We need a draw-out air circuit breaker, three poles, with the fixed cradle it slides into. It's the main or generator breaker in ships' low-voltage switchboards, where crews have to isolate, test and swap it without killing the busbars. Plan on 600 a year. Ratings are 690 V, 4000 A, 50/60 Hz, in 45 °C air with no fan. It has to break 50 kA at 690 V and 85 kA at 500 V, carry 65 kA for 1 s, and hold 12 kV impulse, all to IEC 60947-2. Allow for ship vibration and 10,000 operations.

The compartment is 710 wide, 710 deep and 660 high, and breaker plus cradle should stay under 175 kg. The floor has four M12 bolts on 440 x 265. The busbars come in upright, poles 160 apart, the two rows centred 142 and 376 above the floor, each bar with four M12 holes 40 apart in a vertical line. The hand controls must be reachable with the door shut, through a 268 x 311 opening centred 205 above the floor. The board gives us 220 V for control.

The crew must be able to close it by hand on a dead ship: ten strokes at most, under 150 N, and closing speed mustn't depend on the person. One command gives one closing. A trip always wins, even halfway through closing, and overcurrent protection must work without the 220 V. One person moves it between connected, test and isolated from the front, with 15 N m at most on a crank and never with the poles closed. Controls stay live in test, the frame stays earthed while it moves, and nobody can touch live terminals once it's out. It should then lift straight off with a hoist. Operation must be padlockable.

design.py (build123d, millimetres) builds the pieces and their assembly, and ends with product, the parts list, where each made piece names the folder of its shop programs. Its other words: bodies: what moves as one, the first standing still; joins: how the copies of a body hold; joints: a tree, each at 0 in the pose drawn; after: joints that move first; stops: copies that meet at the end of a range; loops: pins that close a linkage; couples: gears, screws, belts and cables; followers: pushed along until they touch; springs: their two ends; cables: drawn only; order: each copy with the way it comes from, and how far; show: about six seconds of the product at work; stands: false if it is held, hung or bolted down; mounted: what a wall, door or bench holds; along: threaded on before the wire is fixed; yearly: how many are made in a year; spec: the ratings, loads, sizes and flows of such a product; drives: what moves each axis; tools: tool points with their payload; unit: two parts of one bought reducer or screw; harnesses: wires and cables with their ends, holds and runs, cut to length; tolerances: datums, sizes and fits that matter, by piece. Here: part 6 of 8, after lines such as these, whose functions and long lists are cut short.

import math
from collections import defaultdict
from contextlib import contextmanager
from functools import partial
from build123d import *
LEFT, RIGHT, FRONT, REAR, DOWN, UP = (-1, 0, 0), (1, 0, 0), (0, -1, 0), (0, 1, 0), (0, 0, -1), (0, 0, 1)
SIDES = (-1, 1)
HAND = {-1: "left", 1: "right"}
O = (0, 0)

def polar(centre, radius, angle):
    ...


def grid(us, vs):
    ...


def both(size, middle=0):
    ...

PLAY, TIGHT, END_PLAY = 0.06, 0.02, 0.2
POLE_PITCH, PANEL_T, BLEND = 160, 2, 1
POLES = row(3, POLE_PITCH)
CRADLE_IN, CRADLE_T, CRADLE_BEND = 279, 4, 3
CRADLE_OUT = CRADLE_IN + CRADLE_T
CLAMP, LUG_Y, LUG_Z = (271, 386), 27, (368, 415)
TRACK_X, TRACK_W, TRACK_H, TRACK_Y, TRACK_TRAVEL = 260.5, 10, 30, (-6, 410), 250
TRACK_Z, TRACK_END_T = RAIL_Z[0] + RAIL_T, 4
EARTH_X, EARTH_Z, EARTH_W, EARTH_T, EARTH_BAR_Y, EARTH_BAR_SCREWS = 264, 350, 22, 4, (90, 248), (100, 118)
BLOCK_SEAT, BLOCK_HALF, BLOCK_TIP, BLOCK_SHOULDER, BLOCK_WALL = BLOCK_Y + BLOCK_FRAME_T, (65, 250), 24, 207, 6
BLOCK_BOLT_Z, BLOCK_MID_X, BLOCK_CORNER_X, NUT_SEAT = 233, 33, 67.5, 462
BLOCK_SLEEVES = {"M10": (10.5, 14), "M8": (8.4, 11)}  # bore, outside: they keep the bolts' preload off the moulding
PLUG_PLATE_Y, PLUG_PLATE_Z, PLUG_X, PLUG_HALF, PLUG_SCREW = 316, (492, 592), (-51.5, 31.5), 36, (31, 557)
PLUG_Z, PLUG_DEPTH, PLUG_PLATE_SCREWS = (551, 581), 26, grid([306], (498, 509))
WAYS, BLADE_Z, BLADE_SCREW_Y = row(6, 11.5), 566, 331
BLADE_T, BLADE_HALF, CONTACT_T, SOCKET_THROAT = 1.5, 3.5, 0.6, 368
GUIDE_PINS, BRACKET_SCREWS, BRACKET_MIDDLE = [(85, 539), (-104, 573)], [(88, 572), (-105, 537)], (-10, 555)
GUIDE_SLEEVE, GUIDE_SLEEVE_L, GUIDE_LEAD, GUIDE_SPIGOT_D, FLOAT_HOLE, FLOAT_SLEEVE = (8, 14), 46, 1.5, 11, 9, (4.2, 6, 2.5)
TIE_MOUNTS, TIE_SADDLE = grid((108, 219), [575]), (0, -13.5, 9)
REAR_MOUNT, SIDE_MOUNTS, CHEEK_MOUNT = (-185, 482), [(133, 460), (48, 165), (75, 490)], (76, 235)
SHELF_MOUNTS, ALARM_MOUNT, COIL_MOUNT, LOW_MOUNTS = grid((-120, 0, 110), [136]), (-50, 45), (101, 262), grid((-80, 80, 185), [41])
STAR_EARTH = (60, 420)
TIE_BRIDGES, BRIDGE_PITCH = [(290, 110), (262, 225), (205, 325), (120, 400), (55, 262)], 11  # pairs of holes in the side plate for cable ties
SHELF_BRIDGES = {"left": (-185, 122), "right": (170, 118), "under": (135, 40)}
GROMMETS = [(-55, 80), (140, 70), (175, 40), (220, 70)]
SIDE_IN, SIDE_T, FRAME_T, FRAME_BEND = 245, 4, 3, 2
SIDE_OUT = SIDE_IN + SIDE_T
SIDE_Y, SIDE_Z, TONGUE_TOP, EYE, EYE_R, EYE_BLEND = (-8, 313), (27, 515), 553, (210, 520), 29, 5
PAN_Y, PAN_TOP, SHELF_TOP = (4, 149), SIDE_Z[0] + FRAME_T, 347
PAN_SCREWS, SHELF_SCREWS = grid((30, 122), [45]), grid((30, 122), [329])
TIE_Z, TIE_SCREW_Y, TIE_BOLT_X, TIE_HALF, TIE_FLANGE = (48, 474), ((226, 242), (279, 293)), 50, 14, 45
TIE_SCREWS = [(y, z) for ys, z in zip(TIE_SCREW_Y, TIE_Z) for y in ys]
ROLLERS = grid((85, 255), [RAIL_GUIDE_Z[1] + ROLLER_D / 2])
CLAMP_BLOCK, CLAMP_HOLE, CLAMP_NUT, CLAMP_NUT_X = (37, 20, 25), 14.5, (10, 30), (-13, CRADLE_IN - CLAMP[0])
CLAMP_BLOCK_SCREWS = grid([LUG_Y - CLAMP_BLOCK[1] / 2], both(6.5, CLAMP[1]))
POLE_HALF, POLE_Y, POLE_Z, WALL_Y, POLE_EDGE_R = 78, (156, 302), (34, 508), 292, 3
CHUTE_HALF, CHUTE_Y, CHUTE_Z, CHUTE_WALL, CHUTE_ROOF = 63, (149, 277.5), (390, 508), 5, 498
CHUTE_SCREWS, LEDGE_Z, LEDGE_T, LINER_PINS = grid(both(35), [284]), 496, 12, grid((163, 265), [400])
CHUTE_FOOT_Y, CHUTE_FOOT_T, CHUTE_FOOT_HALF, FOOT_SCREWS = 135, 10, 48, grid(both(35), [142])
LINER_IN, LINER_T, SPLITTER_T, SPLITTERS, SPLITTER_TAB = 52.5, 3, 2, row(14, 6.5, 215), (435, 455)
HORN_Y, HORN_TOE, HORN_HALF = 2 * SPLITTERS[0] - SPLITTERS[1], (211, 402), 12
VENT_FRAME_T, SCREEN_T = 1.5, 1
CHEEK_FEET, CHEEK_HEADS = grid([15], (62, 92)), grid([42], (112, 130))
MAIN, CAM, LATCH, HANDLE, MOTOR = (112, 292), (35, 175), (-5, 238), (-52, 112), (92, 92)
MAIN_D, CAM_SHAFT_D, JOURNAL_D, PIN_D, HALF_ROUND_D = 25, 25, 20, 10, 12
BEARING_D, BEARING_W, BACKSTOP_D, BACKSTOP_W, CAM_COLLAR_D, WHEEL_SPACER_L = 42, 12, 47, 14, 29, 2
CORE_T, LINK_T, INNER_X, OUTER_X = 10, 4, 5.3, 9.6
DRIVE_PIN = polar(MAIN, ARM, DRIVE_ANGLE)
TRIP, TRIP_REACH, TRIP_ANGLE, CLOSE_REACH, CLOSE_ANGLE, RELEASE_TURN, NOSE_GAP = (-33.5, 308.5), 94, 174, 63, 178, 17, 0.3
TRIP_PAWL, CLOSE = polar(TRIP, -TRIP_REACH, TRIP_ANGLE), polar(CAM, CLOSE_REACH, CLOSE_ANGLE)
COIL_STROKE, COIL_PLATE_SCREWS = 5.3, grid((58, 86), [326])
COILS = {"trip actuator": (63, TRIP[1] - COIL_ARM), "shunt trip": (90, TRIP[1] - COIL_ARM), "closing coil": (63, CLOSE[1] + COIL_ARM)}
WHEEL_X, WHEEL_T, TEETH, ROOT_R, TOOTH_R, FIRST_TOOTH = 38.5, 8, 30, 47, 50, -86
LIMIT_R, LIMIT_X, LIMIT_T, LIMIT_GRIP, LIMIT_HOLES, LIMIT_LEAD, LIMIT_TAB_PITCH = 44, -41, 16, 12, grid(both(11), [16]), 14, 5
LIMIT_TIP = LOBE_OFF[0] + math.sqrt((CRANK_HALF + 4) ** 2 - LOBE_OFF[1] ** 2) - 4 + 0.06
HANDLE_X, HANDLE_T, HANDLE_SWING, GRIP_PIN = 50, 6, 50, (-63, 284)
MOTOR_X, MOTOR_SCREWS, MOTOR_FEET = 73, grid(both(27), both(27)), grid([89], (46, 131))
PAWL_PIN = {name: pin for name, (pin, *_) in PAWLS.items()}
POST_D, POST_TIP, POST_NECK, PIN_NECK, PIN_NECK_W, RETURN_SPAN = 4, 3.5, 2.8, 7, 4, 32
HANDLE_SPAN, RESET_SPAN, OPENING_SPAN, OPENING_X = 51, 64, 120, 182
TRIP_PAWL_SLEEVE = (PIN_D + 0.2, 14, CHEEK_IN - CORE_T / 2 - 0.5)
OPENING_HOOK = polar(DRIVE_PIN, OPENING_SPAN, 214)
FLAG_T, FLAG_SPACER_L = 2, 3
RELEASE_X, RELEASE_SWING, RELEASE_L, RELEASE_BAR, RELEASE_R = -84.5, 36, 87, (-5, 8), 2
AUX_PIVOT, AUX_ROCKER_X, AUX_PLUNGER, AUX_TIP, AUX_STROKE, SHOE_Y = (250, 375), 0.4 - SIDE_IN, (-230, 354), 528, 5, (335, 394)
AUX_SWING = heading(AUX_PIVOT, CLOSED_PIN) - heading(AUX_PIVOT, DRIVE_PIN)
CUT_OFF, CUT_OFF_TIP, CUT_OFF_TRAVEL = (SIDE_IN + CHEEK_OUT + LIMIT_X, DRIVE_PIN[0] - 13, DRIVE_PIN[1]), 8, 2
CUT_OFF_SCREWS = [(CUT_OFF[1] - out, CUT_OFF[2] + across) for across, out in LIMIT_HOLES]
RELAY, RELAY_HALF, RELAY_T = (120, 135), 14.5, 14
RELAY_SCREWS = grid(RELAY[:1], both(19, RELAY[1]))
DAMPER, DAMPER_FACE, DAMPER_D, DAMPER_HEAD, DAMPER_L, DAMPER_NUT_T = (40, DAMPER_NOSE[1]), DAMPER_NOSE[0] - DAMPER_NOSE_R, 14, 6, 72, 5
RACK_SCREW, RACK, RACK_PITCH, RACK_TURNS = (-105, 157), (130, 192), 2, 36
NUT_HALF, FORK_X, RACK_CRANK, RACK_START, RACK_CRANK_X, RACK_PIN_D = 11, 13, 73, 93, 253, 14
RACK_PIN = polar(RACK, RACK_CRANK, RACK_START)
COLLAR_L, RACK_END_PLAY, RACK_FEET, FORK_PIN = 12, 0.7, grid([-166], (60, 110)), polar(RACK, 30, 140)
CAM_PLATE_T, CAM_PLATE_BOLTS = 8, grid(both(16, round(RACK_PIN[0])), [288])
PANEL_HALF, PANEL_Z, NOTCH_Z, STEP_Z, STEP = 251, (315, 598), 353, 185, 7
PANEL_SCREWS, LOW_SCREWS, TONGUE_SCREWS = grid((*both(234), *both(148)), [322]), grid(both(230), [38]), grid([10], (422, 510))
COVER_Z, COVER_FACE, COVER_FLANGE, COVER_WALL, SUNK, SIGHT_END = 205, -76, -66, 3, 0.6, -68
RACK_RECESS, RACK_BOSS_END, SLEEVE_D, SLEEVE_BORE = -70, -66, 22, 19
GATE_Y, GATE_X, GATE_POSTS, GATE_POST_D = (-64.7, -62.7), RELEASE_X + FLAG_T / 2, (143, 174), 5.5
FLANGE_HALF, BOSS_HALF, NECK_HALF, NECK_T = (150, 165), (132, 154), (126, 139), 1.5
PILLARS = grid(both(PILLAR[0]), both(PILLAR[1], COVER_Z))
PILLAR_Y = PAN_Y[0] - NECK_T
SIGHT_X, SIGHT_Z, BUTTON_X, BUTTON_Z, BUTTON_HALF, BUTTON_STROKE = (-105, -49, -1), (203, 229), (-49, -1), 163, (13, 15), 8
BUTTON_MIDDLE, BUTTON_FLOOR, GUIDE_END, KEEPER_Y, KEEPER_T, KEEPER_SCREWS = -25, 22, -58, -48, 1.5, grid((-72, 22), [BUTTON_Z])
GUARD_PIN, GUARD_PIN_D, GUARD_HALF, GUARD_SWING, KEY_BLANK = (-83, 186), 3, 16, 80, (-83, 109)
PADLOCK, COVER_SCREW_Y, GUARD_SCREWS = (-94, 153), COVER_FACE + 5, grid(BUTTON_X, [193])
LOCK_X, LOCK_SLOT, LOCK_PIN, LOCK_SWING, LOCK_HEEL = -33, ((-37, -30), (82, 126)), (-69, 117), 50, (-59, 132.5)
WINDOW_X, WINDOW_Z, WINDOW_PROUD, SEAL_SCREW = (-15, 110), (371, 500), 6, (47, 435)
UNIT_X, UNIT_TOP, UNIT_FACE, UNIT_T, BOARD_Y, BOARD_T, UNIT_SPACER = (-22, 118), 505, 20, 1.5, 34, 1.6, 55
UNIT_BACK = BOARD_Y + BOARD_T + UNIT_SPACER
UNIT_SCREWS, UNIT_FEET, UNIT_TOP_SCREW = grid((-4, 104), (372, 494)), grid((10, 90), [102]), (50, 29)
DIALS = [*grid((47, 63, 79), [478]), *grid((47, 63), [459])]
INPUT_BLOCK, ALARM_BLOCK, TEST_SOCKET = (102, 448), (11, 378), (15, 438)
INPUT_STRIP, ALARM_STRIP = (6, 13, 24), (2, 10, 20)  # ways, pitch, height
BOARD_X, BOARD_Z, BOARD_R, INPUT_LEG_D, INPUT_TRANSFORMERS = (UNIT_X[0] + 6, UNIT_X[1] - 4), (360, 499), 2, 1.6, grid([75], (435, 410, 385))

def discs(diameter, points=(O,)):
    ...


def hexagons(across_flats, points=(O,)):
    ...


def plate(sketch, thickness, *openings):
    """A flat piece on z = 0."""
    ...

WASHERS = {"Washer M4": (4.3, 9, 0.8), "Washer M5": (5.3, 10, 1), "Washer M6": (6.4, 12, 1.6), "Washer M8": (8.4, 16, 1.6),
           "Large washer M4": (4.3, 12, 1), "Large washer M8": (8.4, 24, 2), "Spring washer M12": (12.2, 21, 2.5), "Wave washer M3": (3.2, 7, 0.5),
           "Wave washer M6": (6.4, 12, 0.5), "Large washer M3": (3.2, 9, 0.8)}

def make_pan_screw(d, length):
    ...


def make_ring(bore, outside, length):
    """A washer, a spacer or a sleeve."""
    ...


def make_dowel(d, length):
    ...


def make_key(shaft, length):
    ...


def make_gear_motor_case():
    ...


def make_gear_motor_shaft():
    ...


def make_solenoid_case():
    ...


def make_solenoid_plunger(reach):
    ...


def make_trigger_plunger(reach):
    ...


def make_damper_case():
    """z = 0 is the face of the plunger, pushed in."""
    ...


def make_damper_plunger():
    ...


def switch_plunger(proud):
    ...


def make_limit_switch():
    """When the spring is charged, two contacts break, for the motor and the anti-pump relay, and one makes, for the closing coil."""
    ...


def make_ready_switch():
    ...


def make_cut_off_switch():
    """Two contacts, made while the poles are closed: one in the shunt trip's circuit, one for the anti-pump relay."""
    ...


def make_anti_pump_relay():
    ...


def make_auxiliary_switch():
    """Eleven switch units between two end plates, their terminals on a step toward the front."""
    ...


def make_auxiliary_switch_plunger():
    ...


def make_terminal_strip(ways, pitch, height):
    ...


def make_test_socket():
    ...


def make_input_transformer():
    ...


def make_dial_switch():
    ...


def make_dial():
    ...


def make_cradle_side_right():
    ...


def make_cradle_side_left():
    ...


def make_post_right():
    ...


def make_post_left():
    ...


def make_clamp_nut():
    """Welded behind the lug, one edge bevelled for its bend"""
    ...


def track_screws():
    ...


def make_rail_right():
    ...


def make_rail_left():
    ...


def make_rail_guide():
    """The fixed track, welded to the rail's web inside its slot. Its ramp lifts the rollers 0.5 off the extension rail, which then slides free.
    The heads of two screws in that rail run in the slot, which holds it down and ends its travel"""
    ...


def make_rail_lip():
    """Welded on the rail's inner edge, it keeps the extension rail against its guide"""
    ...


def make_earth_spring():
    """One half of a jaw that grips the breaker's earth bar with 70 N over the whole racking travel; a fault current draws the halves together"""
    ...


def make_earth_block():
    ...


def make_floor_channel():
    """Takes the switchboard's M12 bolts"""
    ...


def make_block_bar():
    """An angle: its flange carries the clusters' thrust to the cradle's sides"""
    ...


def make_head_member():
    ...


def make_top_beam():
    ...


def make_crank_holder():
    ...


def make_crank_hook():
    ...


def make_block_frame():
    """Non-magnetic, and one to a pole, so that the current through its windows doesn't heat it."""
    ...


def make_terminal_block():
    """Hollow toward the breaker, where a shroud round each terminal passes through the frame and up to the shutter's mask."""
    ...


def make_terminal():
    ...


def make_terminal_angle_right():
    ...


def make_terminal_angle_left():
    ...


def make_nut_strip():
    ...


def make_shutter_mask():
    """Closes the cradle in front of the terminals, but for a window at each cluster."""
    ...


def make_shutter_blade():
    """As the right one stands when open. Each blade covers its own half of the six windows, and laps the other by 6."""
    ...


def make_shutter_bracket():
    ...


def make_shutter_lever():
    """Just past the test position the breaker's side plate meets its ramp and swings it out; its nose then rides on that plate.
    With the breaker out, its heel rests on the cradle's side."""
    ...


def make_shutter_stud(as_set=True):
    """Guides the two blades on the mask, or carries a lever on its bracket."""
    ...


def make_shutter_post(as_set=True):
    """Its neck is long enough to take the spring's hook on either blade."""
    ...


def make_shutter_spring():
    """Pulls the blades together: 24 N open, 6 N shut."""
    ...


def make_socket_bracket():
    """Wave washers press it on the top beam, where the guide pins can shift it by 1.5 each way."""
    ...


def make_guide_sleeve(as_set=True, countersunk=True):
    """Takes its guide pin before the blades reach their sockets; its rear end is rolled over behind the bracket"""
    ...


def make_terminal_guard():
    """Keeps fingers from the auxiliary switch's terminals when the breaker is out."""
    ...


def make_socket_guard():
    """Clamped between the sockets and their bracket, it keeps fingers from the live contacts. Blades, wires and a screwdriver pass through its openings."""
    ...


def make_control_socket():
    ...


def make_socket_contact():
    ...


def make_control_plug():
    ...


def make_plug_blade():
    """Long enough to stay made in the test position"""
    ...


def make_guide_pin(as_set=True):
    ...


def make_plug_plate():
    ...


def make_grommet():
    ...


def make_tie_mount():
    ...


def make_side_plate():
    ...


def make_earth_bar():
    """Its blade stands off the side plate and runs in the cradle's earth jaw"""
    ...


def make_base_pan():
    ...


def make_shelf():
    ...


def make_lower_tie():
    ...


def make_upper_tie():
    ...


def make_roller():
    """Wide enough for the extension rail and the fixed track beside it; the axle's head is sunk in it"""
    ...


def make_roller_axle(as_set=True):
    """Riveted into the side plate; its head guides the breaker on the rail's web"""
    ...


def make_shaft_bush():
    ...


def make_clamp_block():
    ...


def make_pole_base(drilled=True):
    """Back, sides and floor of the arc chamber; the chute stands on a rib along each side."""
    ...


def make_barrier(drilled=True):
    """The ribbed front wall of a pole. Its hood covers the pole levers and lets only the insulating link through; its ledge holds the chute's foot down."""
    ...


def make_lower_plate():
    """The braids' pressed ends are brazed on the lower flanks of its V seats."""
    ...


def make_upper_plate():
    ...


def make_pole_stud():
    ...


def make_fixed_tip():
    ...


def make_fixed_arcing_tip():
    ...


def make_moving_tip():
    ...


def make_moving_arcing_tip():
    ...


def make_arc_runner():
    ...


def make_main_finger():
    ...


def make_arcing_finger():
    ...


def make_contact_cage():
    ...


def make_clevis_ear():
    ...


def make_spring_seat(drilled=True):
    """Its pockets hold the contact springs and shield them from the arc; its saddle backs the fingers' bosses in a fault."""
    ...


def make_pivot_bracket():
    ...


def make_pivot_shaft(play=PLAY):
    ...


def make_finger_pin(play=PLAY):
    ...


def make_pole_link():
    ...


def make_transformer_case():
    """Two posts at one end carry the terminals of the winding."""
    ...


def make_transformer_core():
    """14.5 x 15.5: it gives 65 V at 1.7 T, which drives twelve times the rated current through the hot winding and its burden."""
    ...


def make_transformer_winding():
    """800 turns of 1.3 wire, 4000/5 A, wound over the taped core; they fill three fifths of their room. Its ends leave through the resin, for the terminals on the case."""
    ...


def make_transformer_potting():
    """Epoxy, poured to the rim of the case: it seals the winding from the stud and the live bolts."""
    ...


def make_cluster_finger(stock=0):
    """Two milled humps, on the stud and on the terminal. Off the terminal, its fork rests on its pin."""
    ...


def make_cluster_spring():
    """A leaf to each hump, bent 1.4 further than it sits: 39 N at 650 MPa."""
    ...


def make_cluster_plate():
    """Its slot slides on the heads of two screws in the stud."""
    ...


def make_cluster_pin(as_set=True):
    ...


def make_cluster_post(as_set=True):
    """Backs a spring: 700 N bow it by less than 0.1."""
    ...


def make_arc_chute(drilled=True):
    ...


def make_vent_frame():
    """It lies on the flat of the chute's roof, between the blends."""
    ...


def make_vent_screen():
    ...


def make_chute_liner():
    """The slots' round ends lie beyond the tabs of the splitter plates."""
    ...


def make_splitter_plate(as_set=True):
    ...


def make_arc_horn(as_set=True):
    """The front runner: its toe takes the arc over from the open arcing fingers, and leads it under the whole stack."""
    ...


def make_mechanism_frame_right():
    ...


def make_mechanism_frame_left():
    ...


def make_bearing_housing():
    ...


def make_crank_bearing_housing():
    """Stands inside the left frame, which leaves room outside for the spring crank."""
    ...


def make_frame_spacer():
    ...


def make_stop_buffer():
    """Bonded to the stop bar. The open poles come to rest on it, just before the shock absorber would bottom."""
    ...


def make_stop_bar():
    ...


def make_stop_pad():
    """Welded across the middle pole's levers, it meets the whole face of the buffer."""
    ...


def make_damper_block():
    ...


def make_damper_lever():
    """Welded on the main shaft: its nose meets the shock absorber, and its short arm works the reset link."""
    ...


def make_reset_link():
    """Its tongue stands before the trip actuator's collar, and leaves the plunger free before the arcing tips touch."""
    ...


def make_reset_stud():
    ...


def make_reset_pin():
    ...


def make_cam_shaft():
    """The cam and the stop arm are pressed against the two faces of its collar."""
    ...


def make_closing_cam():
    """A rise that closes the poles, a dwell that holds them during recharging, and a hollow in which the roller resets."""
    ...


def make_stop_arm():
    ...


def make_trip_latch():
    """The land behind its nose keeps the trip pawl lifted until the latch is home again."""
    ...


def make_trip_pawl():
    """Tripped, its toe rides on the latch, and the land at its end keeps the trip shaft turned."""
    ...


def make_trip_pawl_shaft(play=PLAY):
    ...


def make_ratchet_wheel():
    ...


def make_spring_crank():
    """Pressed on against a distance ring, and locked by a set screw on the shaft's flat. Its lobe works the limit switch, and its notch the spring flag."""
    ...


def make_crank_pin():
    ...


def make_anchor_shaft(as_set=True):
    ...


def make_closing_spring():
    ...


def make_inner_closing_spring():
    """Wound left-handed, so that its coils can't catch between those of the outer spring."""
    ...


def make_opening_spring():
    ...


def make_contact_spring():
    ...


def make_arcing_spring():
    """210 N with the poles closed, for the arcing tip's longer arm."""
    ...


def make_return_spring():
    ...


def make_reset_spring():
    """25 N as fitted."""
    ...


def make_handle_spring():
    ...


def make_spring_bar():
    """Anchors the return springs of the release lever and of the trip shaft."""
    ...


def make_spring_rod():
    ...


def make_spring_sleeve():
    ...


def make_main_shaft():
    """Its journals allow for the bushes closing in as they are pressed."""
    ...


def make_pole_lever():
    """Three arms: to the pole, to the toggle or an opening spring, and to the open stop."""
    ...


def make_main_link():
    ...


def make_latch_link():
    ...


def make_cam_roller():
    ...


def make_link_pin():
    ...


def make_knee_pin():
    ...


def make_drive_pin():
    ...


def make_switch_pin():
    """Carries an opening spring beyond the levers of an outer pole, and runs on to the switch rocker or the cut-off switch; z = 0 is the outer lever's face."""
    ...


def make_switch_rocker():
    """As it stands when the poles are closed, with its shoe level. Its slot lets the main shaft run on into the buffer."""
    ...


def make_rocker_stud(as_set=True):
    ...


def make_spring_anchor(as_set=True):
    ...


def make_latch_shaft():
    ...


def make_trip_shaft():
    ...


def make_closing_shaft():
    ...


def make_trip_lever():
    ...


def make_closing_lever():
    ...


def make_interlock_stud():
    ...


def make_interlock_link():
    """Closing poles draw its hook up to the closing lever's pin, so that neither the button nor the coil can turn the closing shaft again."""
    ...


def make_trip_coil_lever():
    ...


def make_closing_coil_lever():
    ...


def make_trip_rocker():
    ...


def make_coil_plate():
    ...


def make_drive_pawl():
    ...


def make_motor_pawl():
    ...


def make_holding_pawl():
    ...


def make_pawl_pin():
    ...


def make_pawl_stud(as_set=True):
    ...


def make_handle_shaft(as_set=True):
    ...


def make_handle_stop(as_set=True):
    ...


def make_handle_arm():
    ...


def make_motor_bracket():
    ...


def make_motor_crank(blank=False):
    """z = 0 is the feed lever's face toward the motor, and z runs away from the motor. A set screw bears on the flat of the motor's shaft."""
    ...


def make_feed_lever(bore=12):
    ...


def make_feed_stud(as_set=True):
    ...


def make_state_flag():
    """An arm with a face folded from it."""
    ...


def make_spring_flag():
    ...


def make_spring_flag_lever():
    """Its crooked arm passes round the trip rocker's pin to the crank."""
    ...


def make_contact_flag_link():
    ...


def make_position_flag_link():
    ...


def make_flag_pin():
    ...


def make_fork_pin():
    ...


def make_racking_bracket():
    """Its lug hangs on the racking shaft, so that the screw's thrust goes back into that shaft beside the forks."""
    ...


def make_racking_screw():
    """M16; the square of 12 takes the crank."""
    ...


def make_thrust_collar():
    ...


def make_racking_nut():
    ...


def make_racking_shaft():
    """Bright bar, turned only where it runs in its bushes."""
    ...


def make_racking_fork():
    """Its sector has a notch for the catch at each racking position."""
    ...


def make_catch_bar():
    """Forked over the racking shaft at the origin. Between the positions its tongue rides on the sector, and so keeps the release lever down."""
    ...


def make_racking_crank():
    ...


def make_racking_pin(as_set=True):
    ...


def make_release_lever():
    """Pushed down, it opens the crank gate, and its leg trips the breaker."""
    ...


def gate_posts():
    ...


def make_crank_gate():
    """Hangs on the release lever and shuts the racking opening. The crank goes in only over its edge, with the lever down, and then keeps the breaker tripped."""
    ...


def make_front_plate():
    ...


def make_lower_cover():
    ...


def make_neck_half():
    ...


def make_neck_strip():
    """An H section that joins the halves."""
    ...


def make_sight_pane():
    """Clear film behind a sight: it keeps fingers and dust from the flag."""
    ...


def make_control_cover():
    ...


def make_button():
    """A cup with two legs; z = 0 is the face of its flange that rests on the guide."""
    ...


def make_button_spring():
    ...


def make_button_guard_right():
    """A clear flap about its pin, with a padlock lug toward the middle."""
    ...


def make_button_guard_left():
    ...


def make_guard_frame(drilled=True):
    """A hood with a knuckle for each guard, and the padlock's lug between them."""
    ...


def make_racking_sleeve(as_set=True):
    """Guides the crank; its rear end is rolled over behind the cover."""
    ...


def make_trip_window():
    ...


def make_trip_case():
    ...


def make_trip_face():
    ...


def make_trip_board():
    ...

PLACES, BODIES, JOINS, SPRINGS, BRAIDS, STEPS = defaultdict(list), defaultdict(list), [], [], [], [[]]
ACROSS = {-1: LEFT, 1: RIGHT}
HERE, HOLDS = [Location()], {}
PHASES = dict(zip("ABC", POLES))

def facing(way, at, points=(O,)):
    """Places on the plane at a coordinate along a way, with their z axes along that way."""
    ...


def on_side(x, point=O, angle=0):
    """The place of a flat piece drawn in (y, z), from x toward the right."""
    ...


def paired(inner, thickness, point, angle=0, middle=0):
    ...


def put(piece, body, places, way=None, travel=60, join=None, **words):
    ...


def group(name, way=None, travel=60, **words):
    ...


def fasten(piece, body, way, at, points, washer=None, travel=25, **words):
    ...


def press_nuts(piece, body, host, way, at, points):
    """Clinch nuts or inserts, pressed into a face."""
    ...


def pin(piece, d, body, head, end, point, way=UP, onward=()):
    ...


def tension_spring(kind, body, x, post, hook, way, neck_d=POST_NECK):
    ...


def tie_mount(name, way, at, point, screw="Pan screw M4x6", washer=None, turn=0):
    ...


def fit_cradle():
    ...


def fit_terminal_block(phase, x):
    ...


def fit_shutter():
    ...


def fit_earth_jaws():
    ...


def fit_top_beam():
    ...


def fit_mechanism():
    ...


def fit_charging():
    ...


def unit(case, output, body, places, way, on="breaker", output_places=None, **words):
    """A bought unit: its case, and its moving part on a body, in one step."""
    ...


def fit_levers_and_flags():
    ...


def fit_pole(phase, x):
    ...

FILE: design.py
def fit_arc_chute(phase, x):
    body = "breaker"
    with group(f"arc chute {phase}", path=[[0, -3, 0], [0, 0, 140]]):
        [chute] = put("Arc chute", body, [Pos(x, 0, 0)])
        put("Vent frame", body, [Pos(x, 0, CHUTE_ROOF - VENT_FRAME_T)], DOWN, 120)
        put("Vent screen", body, [Pos(x, 0, CHUTE_ROOF - VENT_FRAME_T - SCREEN_T)], DOWN, 120)
        with group(f"splitter stack {phase}", DOWN, 120):
            left, right = paired(LINER_IN, LINER_T, O, middle=x)
            liners = put("Chute liner", body, [left])
            splitters = put("Splitter plate", body, [facing(FRONT, y + SPLITTER_T / 2, [(x, 0)])[0] for y in SPLITTERS], RIGHT, 20, join=("stake", *liners))
            splitters = splitters + put("Arc horn", body, facing(FRONT, HORN_Y + SPLITTER_T / 2, [(x, 0)]), RIGHT, 20, join=("stake", *liners))
            liners = liners + put("Chute liner", body, [right], RIGHT, 20, join=("stake", *splitters))
        for side, liner in zip(SIDES, liners):
            fasten("Roll pin 4x10", body, ACROSS[side], x + side * (CHUTE_HALF - 10.2), LINER_PINS, join=("press", chute, liner))
    fasten("Pan screw M5x20", body, UP, CHUTE_Z[1] - 4, [(x + u, v) for u, v in CHUTE_SCREWS])
    fasten("Pan screw M5x20", body, UP, CHUTE_Z[0] + CHUTE_FOOT_T, [(x + u, v) for u, v in FOOT_SCREWS])


def fit_side_plate(side):
    body, out, inward = "breaker", ACROSS[side], ACROSS[-side]
    with group(f"side plate {HAND[side]}", out, 100):
        [host] = put("Side plate", body, [paired(SIDE_IN, SIDE_T, O)[side > 0]])
        put("Shaft bush", body, facing(out, side * SIDE_OUT, [MAIN, RACK]), out, join=("press", host))
        put("Spring anchor", body, facing(inward, side * SIDE_OUT, [OPENING_HOOK]), inward, join=("stake", host))
        if side < 0:
            put("Switch rocker", "switch rocker", on_side(AUX_ROCKER_X, AUX_PIVOT, -AUX_SWING), inward)
            put("Rocker stud", body, facing(inward, -SIDE_OUT, [AUX_PIVOT]), inward, join=("stake", host))
        put("Roller", body, facing(out, side * (SIDE_OUT + 0.3), ROLLERS), out)
        put("Roller axle", body, facing(out, side * SIDE_IN, ROLLERS), out, join=("stake", host))
        put("Clamp block", body, [Pos(side * SIDE_OUT, CLAMP_BLOCK_SCREWS[0][0], CLAMP[1]) * Rot(0, 180 * (side < 0), 0)], out)
        fasten("Cap screw M6x12", body, inward, side * SIDE_IN, CLAMP_BLOCK_SCREWS)
        tie_mount(f"side {HAND[side]}", inward, side * SIDE_IN, SIDE_MOUNTS[0])
        if side > 0:
            tie_mount("side low", inward, SIDE_IN, SIDE_MOUNTS[1], turn=-90)
            tie_mount("side high", inward, SIDE_IN, SIDE_MOUNTS[2])
            fasten("Pan screw M4x5", body, inward, SIDE_IN, [STAR_EARTH], "Washer M4")
            unit("Cut-off switch", "Cut-off switch plunger", "cut-off switch", [Pos(CUT_OFF) * Rot(90, 0, 0)], inward)
            fasten("Pan screw M3x16", body, inward, SIDE_IN - LIMIT_GRIP, CUT_OFF_SCREWS)
            put("Anti-pump relay", body, [Pos(SIDE_IN, *RELAY)], inward)
            fasten("Pan screw M3x5", body, inward, SIDE_IN - 2, RELAY_SCREWS)
            HOLDS.update({f"bridge {k}": {"tie": host, "at": [SIDE_IN - 3.4, *point], "along": list(UP)} for k, point in enumerate(TIE_BRIDGES, 1)})
        put("Earth bar", body, [Pos(0, 0, EARTH_Z) * Rot(0, 180 * (side < 0), 0)], out)
        fasten("Button screw M6x8", body, out, side * (SIDE_OUT + EARTH_T), grid(EARTH_BAR_SCREWS, [EARTH_Z]))
    fasten("Button screw M6x12", body, out, side * SIDE_OUT, PAN_SCREWS)
    fasten("Button screw M6x8", body, out, side * SIDE_OUT, TIE_SCREWS[:2])
    fasten("Cap screw M6x12", body, out, side * SIDE_OUT, SHELF_SCREWS)
    fasten("Cap screw M6x10", body, out, side * SIDE_OUT, TIE_SCREWS[2:], "Washer M6")
    tension_spring("opening", "main shaft", side * OPENING_X, DRIVE_PIN, OPENING_HOOK, (0, *polar(O, 1, -72)), PIN_NECK)
    with group(f"racking crank {HAND[side]}", out):
        [crank] = put("Racking crank", "racking shaft", [paired(RACK_CRANK_X, WHEEL_T, RACK)[side > 0]])
        put("Racking pin", "racking shaft", facing(out, side * RACK_CRANK_X, [RACK_PIN]), out, join=("stake", crank))
    fasten("Bolt M8x12", "racking shaft", out, side * (RACK_CRANK_X + WHEEL_T), [RACK], "Large washer M8")


def fit_plug_plate():
    body, seat = "breaker", PLUG_PLATE_Y + PANEL_T
    with group("plug plate", UP, 110):
        put("Plug plate", body, HERE)
        put("Guide pin", body, facing(REAR, PLUG_PLATE_Y, GUIDE_PINS), REAR, join=("stake", "Plug plate-1"))
        for side, x in zip(SIDES, PLUG_X):
            with group(f"control plug {HAND[side]}", REAR):
                [plug] = put("Control plug", body, [Pos(x, 0, 0)])
                press_nuts("Insert M3x4", body, plug, UP, BLADE_Z, grid([x + way for way in WAYS], [BLADE_SCREW_Y]))
                press_nuts("Insert M4x6", body, plug, FRONT, seat, grid(both(PLUG_SCREW[0], x), PLUG_SCREW[1:]))
        fasten("Pan screw M4x10", body, FRONT, PLUG_PLATE_Y, [(x + offset, PLUG_SCREW[1]) for x in PLUG_X for offset in both(PLUG_SCREW[0])], "Washer M4")
        ways = [(x + way, BLADE_SCREW_Y) for x in PLUG_X for way in WAYS]
        put("Plug blade", body, facing(UP, BLADE_Z, ways), UP)
        fasten("Pan screw M3x5", body, UP, BLADE_Z + BLADE_T, ways)
        for k, point in enumerate(TIE_MOUNTS):
            tie_mount(f"plate {k + 1}", REAR, seat, point, washer="Washer M4")
    for side in SIDES:
        fasten("Pan screw M5x6", body, ACROSS[side], side * PANEL_HALF, PLUG_PLATE_SCREWS)


def fit_trip_unit():
    body = "breaker"
    with group("trip unit", UP, 220):
        put("Trip case", body, HERE)
        fasten("Spacer M3x55", body, FRONT, UNIT_BACK, UNIT_SCREWS)
        fasten("Nut M3", body, REAR, UNIT_BACK + UNIT_T, UNIT_SCREWS)
        with group("trip board", FRONT):
            solder = ("solder", *put("Trip board", body, facing(FRONT, BOARD_Y + BOARD_T)))
            put("Input terminals", body, [facing(FRONT, BOARD_Y, [INPUT_BLOCK])[0] * Rot(0, 0, 90)], FRONT, join=solder)
            put("Alarm terminals", body, facing(FRONT, BOARD_Y, [ALARM_BLOCK]), FRONT, join=solder)
            put("Test socket", body, facing(FRONT, BOARD_Y, [TEST_SOCKET]), FRONT, join=solder)
            put("Input transformer", body, facing(REAR, BOARD_Y + BOARD_T, INPUT_TRANSFORMERS), REAR, 30, join=solder)
            for k, point in enumerate(DIALS):
                unit("Dial switch", "Dial", f"dial {k + 1}", facing(FRONT, BOARD_Y, [point]), FRONT, join=solder)
        fasten("Spacer M3x12", body, FRONT, BOARD_Y, UNIT_SCREWS)
        put("Trip face", body, HERE, FRONT)
        fasten("Pan screw M3x5", body, FRONT, UNIT_FACE, UNIT_SCREWS)
        fasten("Pan screw M4x8", body, UP, UNIT_TOP, [UNIT_TOP_SCREW])
        fasten("Spacer M5x24", body, FRONT, UNIT_FACE, [SEAL_SCREW])
    fasten("Cap screw M6x10", body, UP, SHELF_TOP + UNIT_T, UNIT_FEET, "Washer M6")


def fit_front():
    body = "breaker"
    with group("neck", FRONT, 110):
        [right] = put("Neck half", body, [Pos(0, 0, COVER_Z)])
        strips = put("Neck strip", body, facing(FRONT, 0, grid([0], both(NECK_HALF[1] - NECK_T / 2, COVER_Z))), LEFT, 20, join=("glue", right))
        put("Neck half", body, [Pos(0, 0, COVER_Z) * Rot(0, 180, 0)], LEFT, 20, join=("glue", *strips))
    fasten("Spacer M5x70", body, FRONT, PILLAR_Y, PILLARS)
    put("Cover spacer", body, facing(FRONT, PAN_Y[0], LOW_SCREWS), FRONT)
    put("Lower cover", body, HERE, FRONT, 110)
    fasten("Pan screw M5x16", body, FRONT, PAN_Y[0] - STEP - PANEL_T, LOW_SCREWS, "Washer M5")
    put("Front plate", body, HERE, FRONT, 110)
    fasten("Pan screw M5x10", body, FRONT, 0, PANEL_SCREWS, "Washer M5")
    for side in SIDES:
        fasten("Pan screw M4x10", body, ACROSS[side], side * PANEL_HALF, TONGUE_SCREWS)
    put("Trip window", body, HERE, FRONT)
    fasten("Pan screw M5x10", body, FRONT, -WINDOW_PROUD, [SEAL_SCREW], "Washer M5")
    with group("control cover", FRONT):
        [cover] = put("Control cover", body, HERE)
        put("Sight pane", body, facing(REAR, SIGHT_END, grid(SIGHT_X, [0])), REAR, join=("glue", cover))
        put("Racking sleeve", body, facing(FRONT, RACK_BOSS_END, [RACK_SCREW]), FRONT, join=("stake", cover))
        put("Crank gate", "crank gate", facing(FRONT, GATE_Y[1]), REAR)
        fasten("Tapping screw", body, REAR, GATE_Y[1] + END_PLAY, gate_posts(), "Large washer M3")
        [frame] = put("Guard frame", body, HERE, FRONT)
        fasten("Tapping screw", body, REAR, COVER_FACE + COVER_WALL, GUARD_SCREWS)
        for side, x, name in zip(SIDES, BUTTON_X, BUTTONS):
            put(f"{name.capitalize()} button", f"{name} button", facing(FRONT, GUIDE_END, [(x, BUTTON_Z)]), REAR)
            [spring] = put("Button spring", body, facing(FRONT, KEEPER_Y, [(x, BUTTON_Z)]), REAR)
            SPRINGS.append({"copy": spring, "from": [body, [x, KEEPER_Y, BUTTON_Z]], "to": [f"{name} button", [x, GUIDE_END - BUTTON_FLOOR, BUTTON_Z]]})
            put(f"Button guard {HAND[side]}", f"{name} guard", [Pos(x, *GUARD_PIN)], FRONT)
            put("Roll pin 3x32", body, on_side(x - GUARD_HALF, GUARD_PIN), ACROSS[side], 40, join=("press", frame))
        with group("button keeper", REAR):
            put("Button keeper", body, HERE)
            put("Padlock lever", "padlock lever", on_side(LOCK_X, LOCK_PIN), RIGHT, 10)
            put("Wave washer M3", body, on_side(LOCK_X + PANEL_T, LOCK_PIN), RIGHT, 10)
            put("Rivet 3x4", body, on_side(LOCK_X + PANEL_T + WASHERS["Wave washer M3"][2], LOCK_PIN), RIGHT, 10)
        fasten("Tapping screw", body, REAR, KEEPER_Y + KEEPER_T, KEEPER_SCREWS)
    fasten("Cover screw", body, FRONT, COVER_SCREW_Y, PILLARS)
    put("Release knob", "release lever", on_side(RELEASE_X, LATCH), FRONT, 20, join=("press", "Release lever-1"))
    put("Handle grip", "handle", [Pos(HANDLE_X, 0, 0)], FRONT)
    put("Roll pin 4x14", "handle", on_side(HANDLE_X - 7, GRIP_PIN), RIGHT, 16, join=("press", "Handle arm-1", "Handle grip-1"))

def fit_breaker():
    body, inner = "breaker", INNER_X + LINK_T
    [pan] = put("Base pan", body, HERE)
    press_nuts("Clinch nut M6", body, pan, DOWN, SIDE_Z[0], [*MOTOR_FEET, *RACK_FEET])
    for side in SIDES:
        press_nuts("Clinch nut M6", body, pan, ACROSS[-side], side * (SIDE_IN - FRAME_T), PAN_SCREWS)
    fit_mechanism()
    fit_charging()
    fit_levers_and_flags()
    for side in SIDES:
        pin("Switch pin", PIN_D, "main shaft", side * (POLE_PITCH + inner), side * (POLE_PITCH - inner), DRIVE_PIN, DOWN)
    with group("shelf", UP, 200):
        [shelf] = put("Shelf", body, HERE)
        for side in SIDES:
            press_nuts("Clinch nut M6", body, shelf, ACROSS[-side], side * (SIDE_IN - FRAME_T), SHELF_SCREWS)
        tie_mount("alarm", UP, SHELF_TOP, ALARM_MOUNT, "Pan screw M4x5", turn=90)
        put("Grommet", body, facing(UP, SHELF_TOP, GROMMETS), UP, 20)
        for k, point in enumerate(SHELF_MOUNTS):
            tie_mount(f"shelf {k + 1}", UP, SHELF_TOP, point, "Pan screw M4x5")
        for name, point in SHELF_BRIDGES.items():
            HOLDS[f"shelf {name}"] = {"tie": shelf, "at": [*point, SHELF_TOP - FRAME_T - 2.6 if name == "under" else SHELF_TOP + 3.2], "along": list(RIGHT)}
        put("Coil plate", body, facing(FRONT, PAN_Y[0]), FRONT)
        fasten("Pan screw M5x6", body, FRONT, PAN_Y[0] - FRAME_T, COIL_PLATE_SCREWS)
        tie_mount("coils", REAR, PAN_Y[0], COIL_MOUNT, "Pan screw M4x5", turn=-90)
        for name, point in COILS.items():
            unit(name.capitalize(), f"{name.capitalize()} plunger", name, facing(REAR, PAN_Y[0], [point]), REAR)
    fasten("Cap screw M6x10", body, UP, SHELF_TOP, [(side * x, y) for x, y in CHEEK_HEADS for side in SIDES])
    for phase, x in PHASES.items():
        fit_pole(phase, x)
    for piece, z, out in zip(("Lower tie", "Upper tie"), TIE_Z, SIDES):
        bolts = [(x + offset, z) for x in POLES for offset in both(TIE_BOLT_X)]
        put(piece, body, HERE, REAR, 140)
        fasten("Bolt M8x25", body, REAR, POLE_Y[1] + FRAME_T, bolts, travel=30)
        fasten("Nut M8", body, FRONT, WALL_Y, bolts, "Washer M8", path=[[0, -50, 0], [0, 0, out * 50]])
    tie_mount("rear", REAR, POLE_Y[1] + FRAME_T, REAR_MOUNT, "Pan screw M4x5", "Washer M4")
    for k, point in enumerate(LOW_MOUNTS):
        tie_mount(f"low {k + 1}", REAR, POLE_Y[1] + FRAME_T, point, "Pan screw M4x5", "Washer M4", turn=180)
    for side in SIDES:
        fit_side_plate(side)
    for phase, x in PHASES.items():
        fit_arc_chute(phase, x)
    fit_plug_plate()
    fit_trip_unit()
    fit_front()


def fit_product():
    fit_cradle()
    for phase in "ACB":
        fit_terminal_block(phase, PHASES[phase])
    fit_shutter()
    fit_earth_jaws()
    fit_top_beam()
    with group("breaker on its rollers", FRONT, 520):
        fit_breaker()
    for side in SIDES:
        body = f"extension rail {HAND[side]}"
        with group(body, FRONT, 490):
            [rail] = put("Extension rail", body, [Pos(side * TRACK_X, 0, TRACK_Z)])
            put("Rail end", body, facing(REAR if side < 0 else FRONT, TRACK_Y[0] - TRACK_END_T * (side < 0), [(side * TRACK_X, TRACK_Z)]), FRONT, join=("weld", rail))
        fasten("Rail screw", body, ACROSS[side], side * (TRACK_X + TRACK_W / 2), track_screws(), travel=35)
        put("Cam plate", "cradle", [paired(CRADLE_IN - CAM_PLATE_T, CAM_PLATE_T, RACK_PIN)[side > 0]], UP, 200)
        fasten("Bolt M8x12", "cradle", ACROSS[side], side * CRADLE_OUT, CAM_PLATE_BOLTS)
        fasten("Cap screw M12x35", f"clamp screw {HAND[side]}", FRONT, LUG_Y - CLAMP_BLOCK[1], [(side * CLAMP[0], CLAMP[1])], "Spring washer M12", 45)


BUTTONS = ("open", "close")
fit_product()


def copies(piece, shape):
    return [place * shape for place in PLACES[piece]]


if __name__ == "__main__":
    assembly = Compound(children=[
        *copies("Floor channel", make_floor_channel()),  # Floor channel
        *copies("Cradle side left", make_cradle_side_left()),  # Cradle side left
        *copies("Clamp nut", make_clamp_nut()),  # Clamp nut
        *copies("Rail left", make_rail_left()),  # Rail left
        *copies("Rail guide", make_rail_guide()),  # Rail guide
        *copies("Rail lip", make_rail_lip()),  # Rail lip
        *copies("Post left", make_post_left()),  # Post left
        *copies("Earth block", make_earth_block()),  # Earth block
        *copies("Earth spring", make_earth_spring()),  # Earth spring
        *copies("Block bar", make_block_bar()),  # Block bar
        *copies("Head member", make_head_member()),  # Head member
        *copies("Cradle side right", make_cradle_side_right()),  # Cradle side right
        *copies("Rail right", make_rail_right()),  # Rail right
        *copies("Post right", make_post_right()),  # Post right
        *copies("Crank holder", make_crank_holder()),  # Crank holder
        *copies("Holder stud", make_dowel(6, 20)),  # Holder stud
        *copies("Crank hook", make_crank_hook()),  # Crank hook
        *copies("Block frame", make_block_frame()),  # Block frame
        *copies("Terminal block", make_terminal_block()),  # Terminal block
        *copies("Terminal", make_terminal()),  # Terminal
        *copies("Terminal angle right", make_terminal_angle_right()),  # Terminal angle right
        *copies("Terminal angle left", make_terminal_angle_left()),  # Terminal angle left
        *copies("Nut strip", make_nut_strip()),  # Nut strip
        *copies("Block sleeve M10", make_ring(*BLOCK_SLEEVES["M10"], NUT_SEAT - BLOCK_SEAT)),  # Block sleeve M10
        *copies("Block sleeve M8", make_ring(*BLOCK_SLEEVES["M8"], NUT_SEAT - BLOCK_SEAT)),  # Block sleeve M8
        *copies("Shutter mask", make_shutter_mask()),  # Shutter mask
        *copies("Shutter blade", make_shutter_blade()),  # Shutter blade
        *copies("Shutter post", make_shutter_post()),  # Shutter post
        *copies("Shutter stud", make_shutter_stud()),  # Shutter stud
        *copies("Shutter spring", make_shutter_spring()),  # Shutter spring
        *copies("Shutter bracket", make_shutter_bracket()),  # Shutter bracket
        *copies("Shutter lever", make_shutter_lever()),  # Shutter lever
        *copies("Top beam", make_top_beam()),  # Top beam
        *copies("Socket bracket", make_socket_bracket()),  # Socket bracket
        *copies("Guide sleeve", make_guide_sleeve()),  # Guide sleeve
        *copies("Float sleeve", make_ring(*FLOAT_SLEEVE)),  # Float sleeve
        *copies("Control socket", make_control_socket()),  # Control socket
        *copies("Socket guard", make_socket_guard()),  # Socket guard
        *copies("Socket contact", make_socket_contact()),  # Socket contact
        *copies("Auxiliary switch", make_auxiliary_switch()),  # Auxiliary switch
        *copies("Auxiliary switch plunger", make_auxiliary_switch_plunger()),  # Auxiliary switch plunger
        *copies("Terminal guard", make_terminal_guard()),  # Terminal guard
        *copies("Base pan", make_base_pan()),  # Base pan
        *copies("Mechanism frame left", make_mechanism_frame_left()),  # Mechanism frame left
        *copies("Bearing housing", make_bearing_housing()),  # Bearing housing
        *copies("Crank bearing housing", make_crank_bearing_housing()),  # Crank bearing housing
        *copies("Bearing outer ring", make_ring(27.4, BEARING_D, BEARING_W)),  # Bearing outer ring
        *copies("Bearing inner ring", make_ring(JOURNAL_D, 27, BEARING_W)),  # Bearing inner ring
        *copies("Backstop outer ring", make_ring(27.4, BACKSTOP_D, BACKSTOP_W)),  # Backstop outer ring
        *copies("Backstop inner ring", make_ring(JOURNAL_D, 27, BACKSTOP_W)),  # Backstop inner ring
        *copies("Spring bar", make_spring_bar()),  # Spring bar
        *copies("Tie mount", make_tie_mount()),  # Tie mount
        *copies("Cam shaft", make_cam_shaft()),  # Cam shaft
        *copies("Cam key", make_key(CAM_SHAFT_D, CORE_T)),  # Cam key
        *copies("Closing cam", make_closing_cam()),  # Closing cam
        *copies("Stop arm", make_stop_arm()),  # Stop arm
        *copies("Cam roller", make_cam_roller()),  # Cam roller
        *copies("Latch link", make_latch_link()),  # Latch link
        *copies("Main link", make_main_link()),  # Main link
        *copies("Knee pin", make_knee_pin()),  # Knee pin
        *copies("Trip latch", make_trip_latch()),  # Trip latch
        *copies("Trip pawl", make_trip_pawl()),  # Trip pawl
        *copies("Trip pawl shaft", make_trip_pawl_shaft()),  # Trip pawl shaft
        *copies("Pawl sleeve", make_ring(*TRIP_PAWL_SLEEVE)),  # Pawl sleeve
        *copies("Reset spring", make_reset_spring()),  # Reset spring
        *copies("Link pin", make_link_pin()),  # Link pin
        *copies("Return spring", make_return_spring()),  # Return spring
        *copies("Latch shaft", make_latch_shaft()),  # Latch shaft
        *copies("State flag", make_state_flag()),  # State flag
        *copies("Contact flag link", make_contact_flag_link()),  # Contact flag link
        *copies("Flag pin", make_flag_pin()),  # Flag pin
        *copies("Closing lever", make_closing_lever()),  # Closing lever
        *copies("Interlock stud", make_interlock_stud()),  # Interlock stud
        *copies("Interlock link", make_interlock_link()),  # Interlock link
        *copies("Mechanism frame right", make_mechanism_frame_right()),  # Mechanism frame right
        *copies("Pawl stud", make_pawl_stud()),  # Pawl stud
        *copies("Feed stud", make_feed_stud()),  # Feed stud
        *copies("Anchor shaft", make_anchor_shaft()),  # Anchor shaft
        *copies("Handle shaft", make_handle_shaft()),  # Handle shaft
        *copies("Handle stop", make_handle_stop()),  # Handle stop
        *copies("Closing shaft", make_closing_shaft()),  # Closing shaft
        *copies("Trip shaft", make_trip_shaft()),  # Trip shaft
        *copies("Main shaft", make_main_shaft()),  # Main shaft
        *copies("Pole lever", make_pole_lever()),  # Pole lever
        *copies("Drive pin", make_drive_pin()),  # Drive pin
        *copies("Frame spacer", make_frame_spacer()),  # Frame spacer
        *copies("Stop buffer", make_stop_buffer()),  # Stop buffer
        *copies("Stop bar", make_stop_bar()),  # Stop bar
        *copies("Stop pad", make_stop_pad()),  # Stop pad
        *copies("Damper block", make_damper_block()),  # Damper block
        *copies("Opening damper", make_damper_case()),  # Opening damper
        *copies("Opening damper plunger", make_damper_plunger()),  # Opening damper plunger
        *copies("Damper nut", plate(hexagons(17), DAMPER_NUT_T, discs(DAMPER_D))),  # Damper nut
        *copies("Damper lever", make_damper_lever()),  # Damper lever
        *copies("Reset link", make_reset_link()),  # Reset link
        *copies("Reset stud", make_reset_stud()),  # Reset stud
        *copies("Reset pin", make_reset_pin()),  # Reset pin
        *copies("Spring crank", make_spring_crank()),  # Spring crank
        *copies("Crank pin", make_crank_pin()),  # Crank pin
        *copies("Limit switch", make_limit_switch()),  # Limit switch
        *copies("Limit switch plunger", switch_plunger(LIMIT_R - LIMIT_TIP)),  # Limit switch plunger
        *copies("Spring rod", make_spring_rod()),  # Spring rod
        *copies("Closing spring", make_closing_spring()),  # Closing spring
        *copies("Inner closing spring", make_inner_closing_spring()),  # Inner closing spring
        *copies("Spring sleeve", make_spring_sleeve()),  # Spring sleeve
        *copies("Wheel spacer", make_ring(JOURNAL_D + 0.2, 26, WHEEL_SPACER_L)),  # Wheel spacer
        *copies("Wheel key", make_key(JOURNAL_D, WHEEL_T)),  # Wheel key
        *copies("Ratchet wheel", make_ratchet_wheel()),  # Ratchet wheel
        *copies("Drive pawl", make_drive_pawl()),  # Drive pawl
        *copies("Motor pawl", make_motor_pawl()),  # Motor pawl
        *copies("Holding pawl", make_holding_pawl()),  # Holding pawl
        *copies("Handle arm", make_handle_arm()),  # Handle arm
        *copies("Pawl pin", make_pawl_pin()),  # Pawl pin
        *copies("Handle spring", make_handle_spring()),  # Handle spring
        *copies("Feed lever", make_feed_lever()),  # Feed lever
        *copies("Motor bracket", make_motor_bracket()),  # Motor bracket
        *copies("Gear motor", make_gear_motor_case()),  # Gear motor
        *copies("Gear motor shaft", make_gear_motor_shaft()),  # Gear motor shaft
        *copies("Motor crank", make_motor_crank()),  # Motor crank
        *copies("Trip coil lever", make_trip_coil_lever()),  # Trip coil lever
        *copies("Closing coil lever", make_closing_coil_lever()),  # Closing coil lever
        *copies("Trip rocker", make_trip_rocker()),  # Trip rocker
        *copies("Ready switch", make_ready_switch()),  # Ready switch
        *copies("Ready switch plunger", switch_plunger(CUT_OFF_TIP)),  # Ready switch plunger
        *copies("Trip lever", make_trip_lever()),  # Trip lever
        *copies("Spring flag", make_spring_flag()),  # Spring flag
        *copies("Spring flag lever", make_spring_flag_lever()),  # Spring flag lever
        *copies("Racking shaft", make_racking_shaft()),  # Racking shaft
        *copies("Racking fork", make_racking_fork()),  # Racking fork
        *copies("Racking bracket", make_racking_bracket()),  # Racking bracket
        *copies("Racking nut", make_racking_nut()),  # Racking nut
        *copies("Thrust collar", make_thrust_collar()),  # Thrust collar
        *copies("Racking screw", make_racking_screw()),  # Racking screw
        *copies("Catch bar", make_catch_bar()),  # Catch bar
        *copies("Release lever", make_release_lever()),  # Release lever
        *copies("Flag spacer", make_ring(PIN_D + 0.2, 16, FLAG_SPACER_L)),  # Flag spacer
        *copies("Position flag link", make_position_flag_link()),  # Position flag link
        *copies("Fork pin", make_fork_pin()),  # Fork pin
        *copies("Switch pin", make_switch_pin()),  # Switch pin
        *copies("Shelf", make_shelf()),  # Shelf
        *copies("Grommet", make_grommet()),  # Grommet
        *copies("Coil plate", make_coil_plate()),  # Coil plate
        *copies("Trip actuator", make_solenoid_case()),  # Trip actuator
        *copies("Trip actuator plunger", make_trigger_plunger(PAN_Y[0] - TRIP[0] - 3)),  # Trip actuator plunger
        *copies("Shunt trip", make_solenoid_case()),  # Shunt trip
        *copies("Shunt trip plunger", make_solenoid_plunger(PAN_Y[0] - TRIP[0] - 3)),  # Shunt trip plunger
        *copies("Closing coil", make_solenoid_case()),  # Closing coil
        *copies("Closing coil plunger", make_solenoid_plunger(PAN_Y[0] - CLOSE[0] - 3)),  # Closing coil plunger
        *copies("Barrier", make_barrier()),  # Barrier
        *copies("Barrier screw", make_pan_screw(4.8, 19)),  # Barrier screw
        *copies("Pole base", make_pole_base()),  # Pole base
        *copies("Lower plate", make_lower_plate()),  # Lower plate
        *copies("Pole stud", make_pole_stud()),  # Pole stud
        *copies("Upper plate", make_upper_plate()),  # Upper plate
        *copies("Fixed tip", make_fixed_tip()),  # Fixed tip
        *copies("Fixed arcing tip", make_fixed_arcing_tip()),  # Fixed arcing tip
        *copies("Arc runner", make_arc_runner()),  # Arc runner
        *copies("Contact cage", make_contact_cage()),  # Contact cage
        *copies("Clevis ear", make_clevis_ear()),  # Clevis ear
        *copies("Spring seat", make_spring_seat()),  # Spring seat
        *copies("Contact spring", make_contact_spring()),  # Contact spring
        *copies("Arcing spring", make_arcing_spring()),  # Arcing spring
        *copies("Main finger", make_main_finger()),  # Main finger
        *copies("Moving tip", make_moving_tip()),  # Moving tip
        *copies("Arcing finger", make_arcing_finger()),  # Arcing finger
        *copies("Moving arcing tip", make_moving_arcing_tip()),  # Moving arcing tip
        *copies("Finger pin", make_finger_pin()),  # Finger pin
        *copies("Pivot bracket", make_pivot_bracket()),  # Pivot bracket
        *copies("Pivot shaft", make_pivot_shaft()),  # Pivot shaft
        *copies("Pole link", make_pole_link()),  # Pole link
        *copies("Transformer case", make_transformer_case()),  # Transformer case
        *copies("Transformer core", make_transformer_core()),  # Transformer core
        *copies("Transformer winding", make_transformer_winding()),  # Transformer winding
        *copies("Transformer potting", make_transformer_potting()),  # Transformer potting
        *copies("Cluster plate", make_cluster_plate()),  # Cluster plate
        *copies("Cluster pin", make_cluster_pin()),  # Cluster pin
        *copies("Cluster post", make_cluster_post()),  # Cluster post
        *copies("Cluster finger", make_cluster_finger()),  # Cluster finger
        *copies("Cluster spring", make_cluster_spring()),  # Cluster spring
        *copies("Lower tie", make_lower_tie()),  # Lower tie
        *copies("Upper tie", make_upper_tie()),  # Upper tie
        *copies("Side plate", make_side_plate()),  # Side plate
        *copies("Shaft bush", make_shaft_bush()),  # Shaft bush
        *copies("Spring anchor", make_spring_anchor()),  # Spring anchor
        *copies("Switch rocker", make_switch_rocker()),  # Switch rocker
        *copies("Rocker stud", make_rocker_stud()),  # Rocker stud
        *copies("Roller", make_roller()),  # Roller
        *copies("Roller axle", make_roller_axle()),  # Roller axle
        *copies("Clamp block", make_clamp_block()),  # Clamp block
        *copies("Earth bar", make_earth_bar()),  # Earth bar
        *copies("Cut-off switch", make_cut_off_switch()),  # Cut-off switch
        *copies("Cut-off switch plunger", switch_plunger(CUT_OFF_TIP)),  # Cut-off switch plunger
        *copies("Anti-pump relay", make_anti_pump_relay()),  # Anti-pump relay
        *copies("Opening spring", make_opening_spring()),  # Opening spring
        *copies("Racking crank", make_racking_crank()),  # Racking crank
        *copies("Racking pin", make_racking_pin()),  # Racking pin
        *copies("Arc chute", make_arc_chute()),  # Arc chute
        *copies("Vent frame", make_vent_frame()),  # Vent frame
        *copies("Vent screen", make_vent_screen()),  # Vent screen
        *copies("Chute liner", make_chute_liner()),  # Chute liner
        *copies("Splitter plate", make_splitter_plate()),  # Splitter plate
        *copies("Arc horn", make_arc_horn()),  # Arc horn
        *copies("Plug plate", make_plug_plate()),  # Plug plate
        *copies("Guide pin", make_guide_pin()),  # Guide pin
        *copies("Control plug", make_control_plug()),  # Control plug
        *copies("Plug blade", make_plug_blade()),  # Plug blade
        *copies("Trip case", make_trip_case()),  # Trip case
        *copies("Trip board", make_trip_board()),  # Trip board
        *copies("Input terminals", make_terminal_strip(*INPUT_STRIP)),  # Input terminals
        *copies("Alarm terminals", make_terminal_strip(*ALARM_STRIP)),  # Alarm terminals
        *copies("Test socket", make_test_socket()),  # Test socket
        *copies("Input transformer", make_input_transformer()),  # Input transformer
        *copies("Dial switch", make_dial_switch()),  # Dial switch
        *copies("Dial", make_dial()),  # Dial
        *copies("Trip face", make_trip_face()),  # Trip face
        *copies("Neck half", make_neck_half()),  # Neck half
        *copies("Neck strip", make_neck_strip()),  # Neck strip
        *copies("Cover spacer", make_ring(5.3, 10, STEP)),  # Cover spacer
        *copies("Lower cover", make_lower_cover()),  # Lower cover
        *copies("Front plate", make_front_plate()),  # Front plate
        *copies("Trip window", make_trip_window()),  # Trip window
        *copies("Control cover", make_control_cover()),  # Control cover
        *copies("Sight pane", make_sight_pane()),  # Sight pane
        *copies("Racking sleeve", make_racking_sleeve()),  # Racking sleeve
        *copies("Crank gate", make_crank_gate()),  # Crank gate
        *copies("Guard frame", make_guard_frame()),  # Guard frame
        *copies("Tapping screw", make_pan_screw(2.9, 9.5)),  # Tapping screw
        *copies("Open button", make_button()),  # Open button
        *copies("Button spring", make_button_spring()),  # Button spring
        *copies("Button guard left", make_button_guard_left()),  # Button guard left
        *copies("Close button", make_button()),  # Close button
        *copies("Button guard right", make_button_guard_right()),  # Button guard right
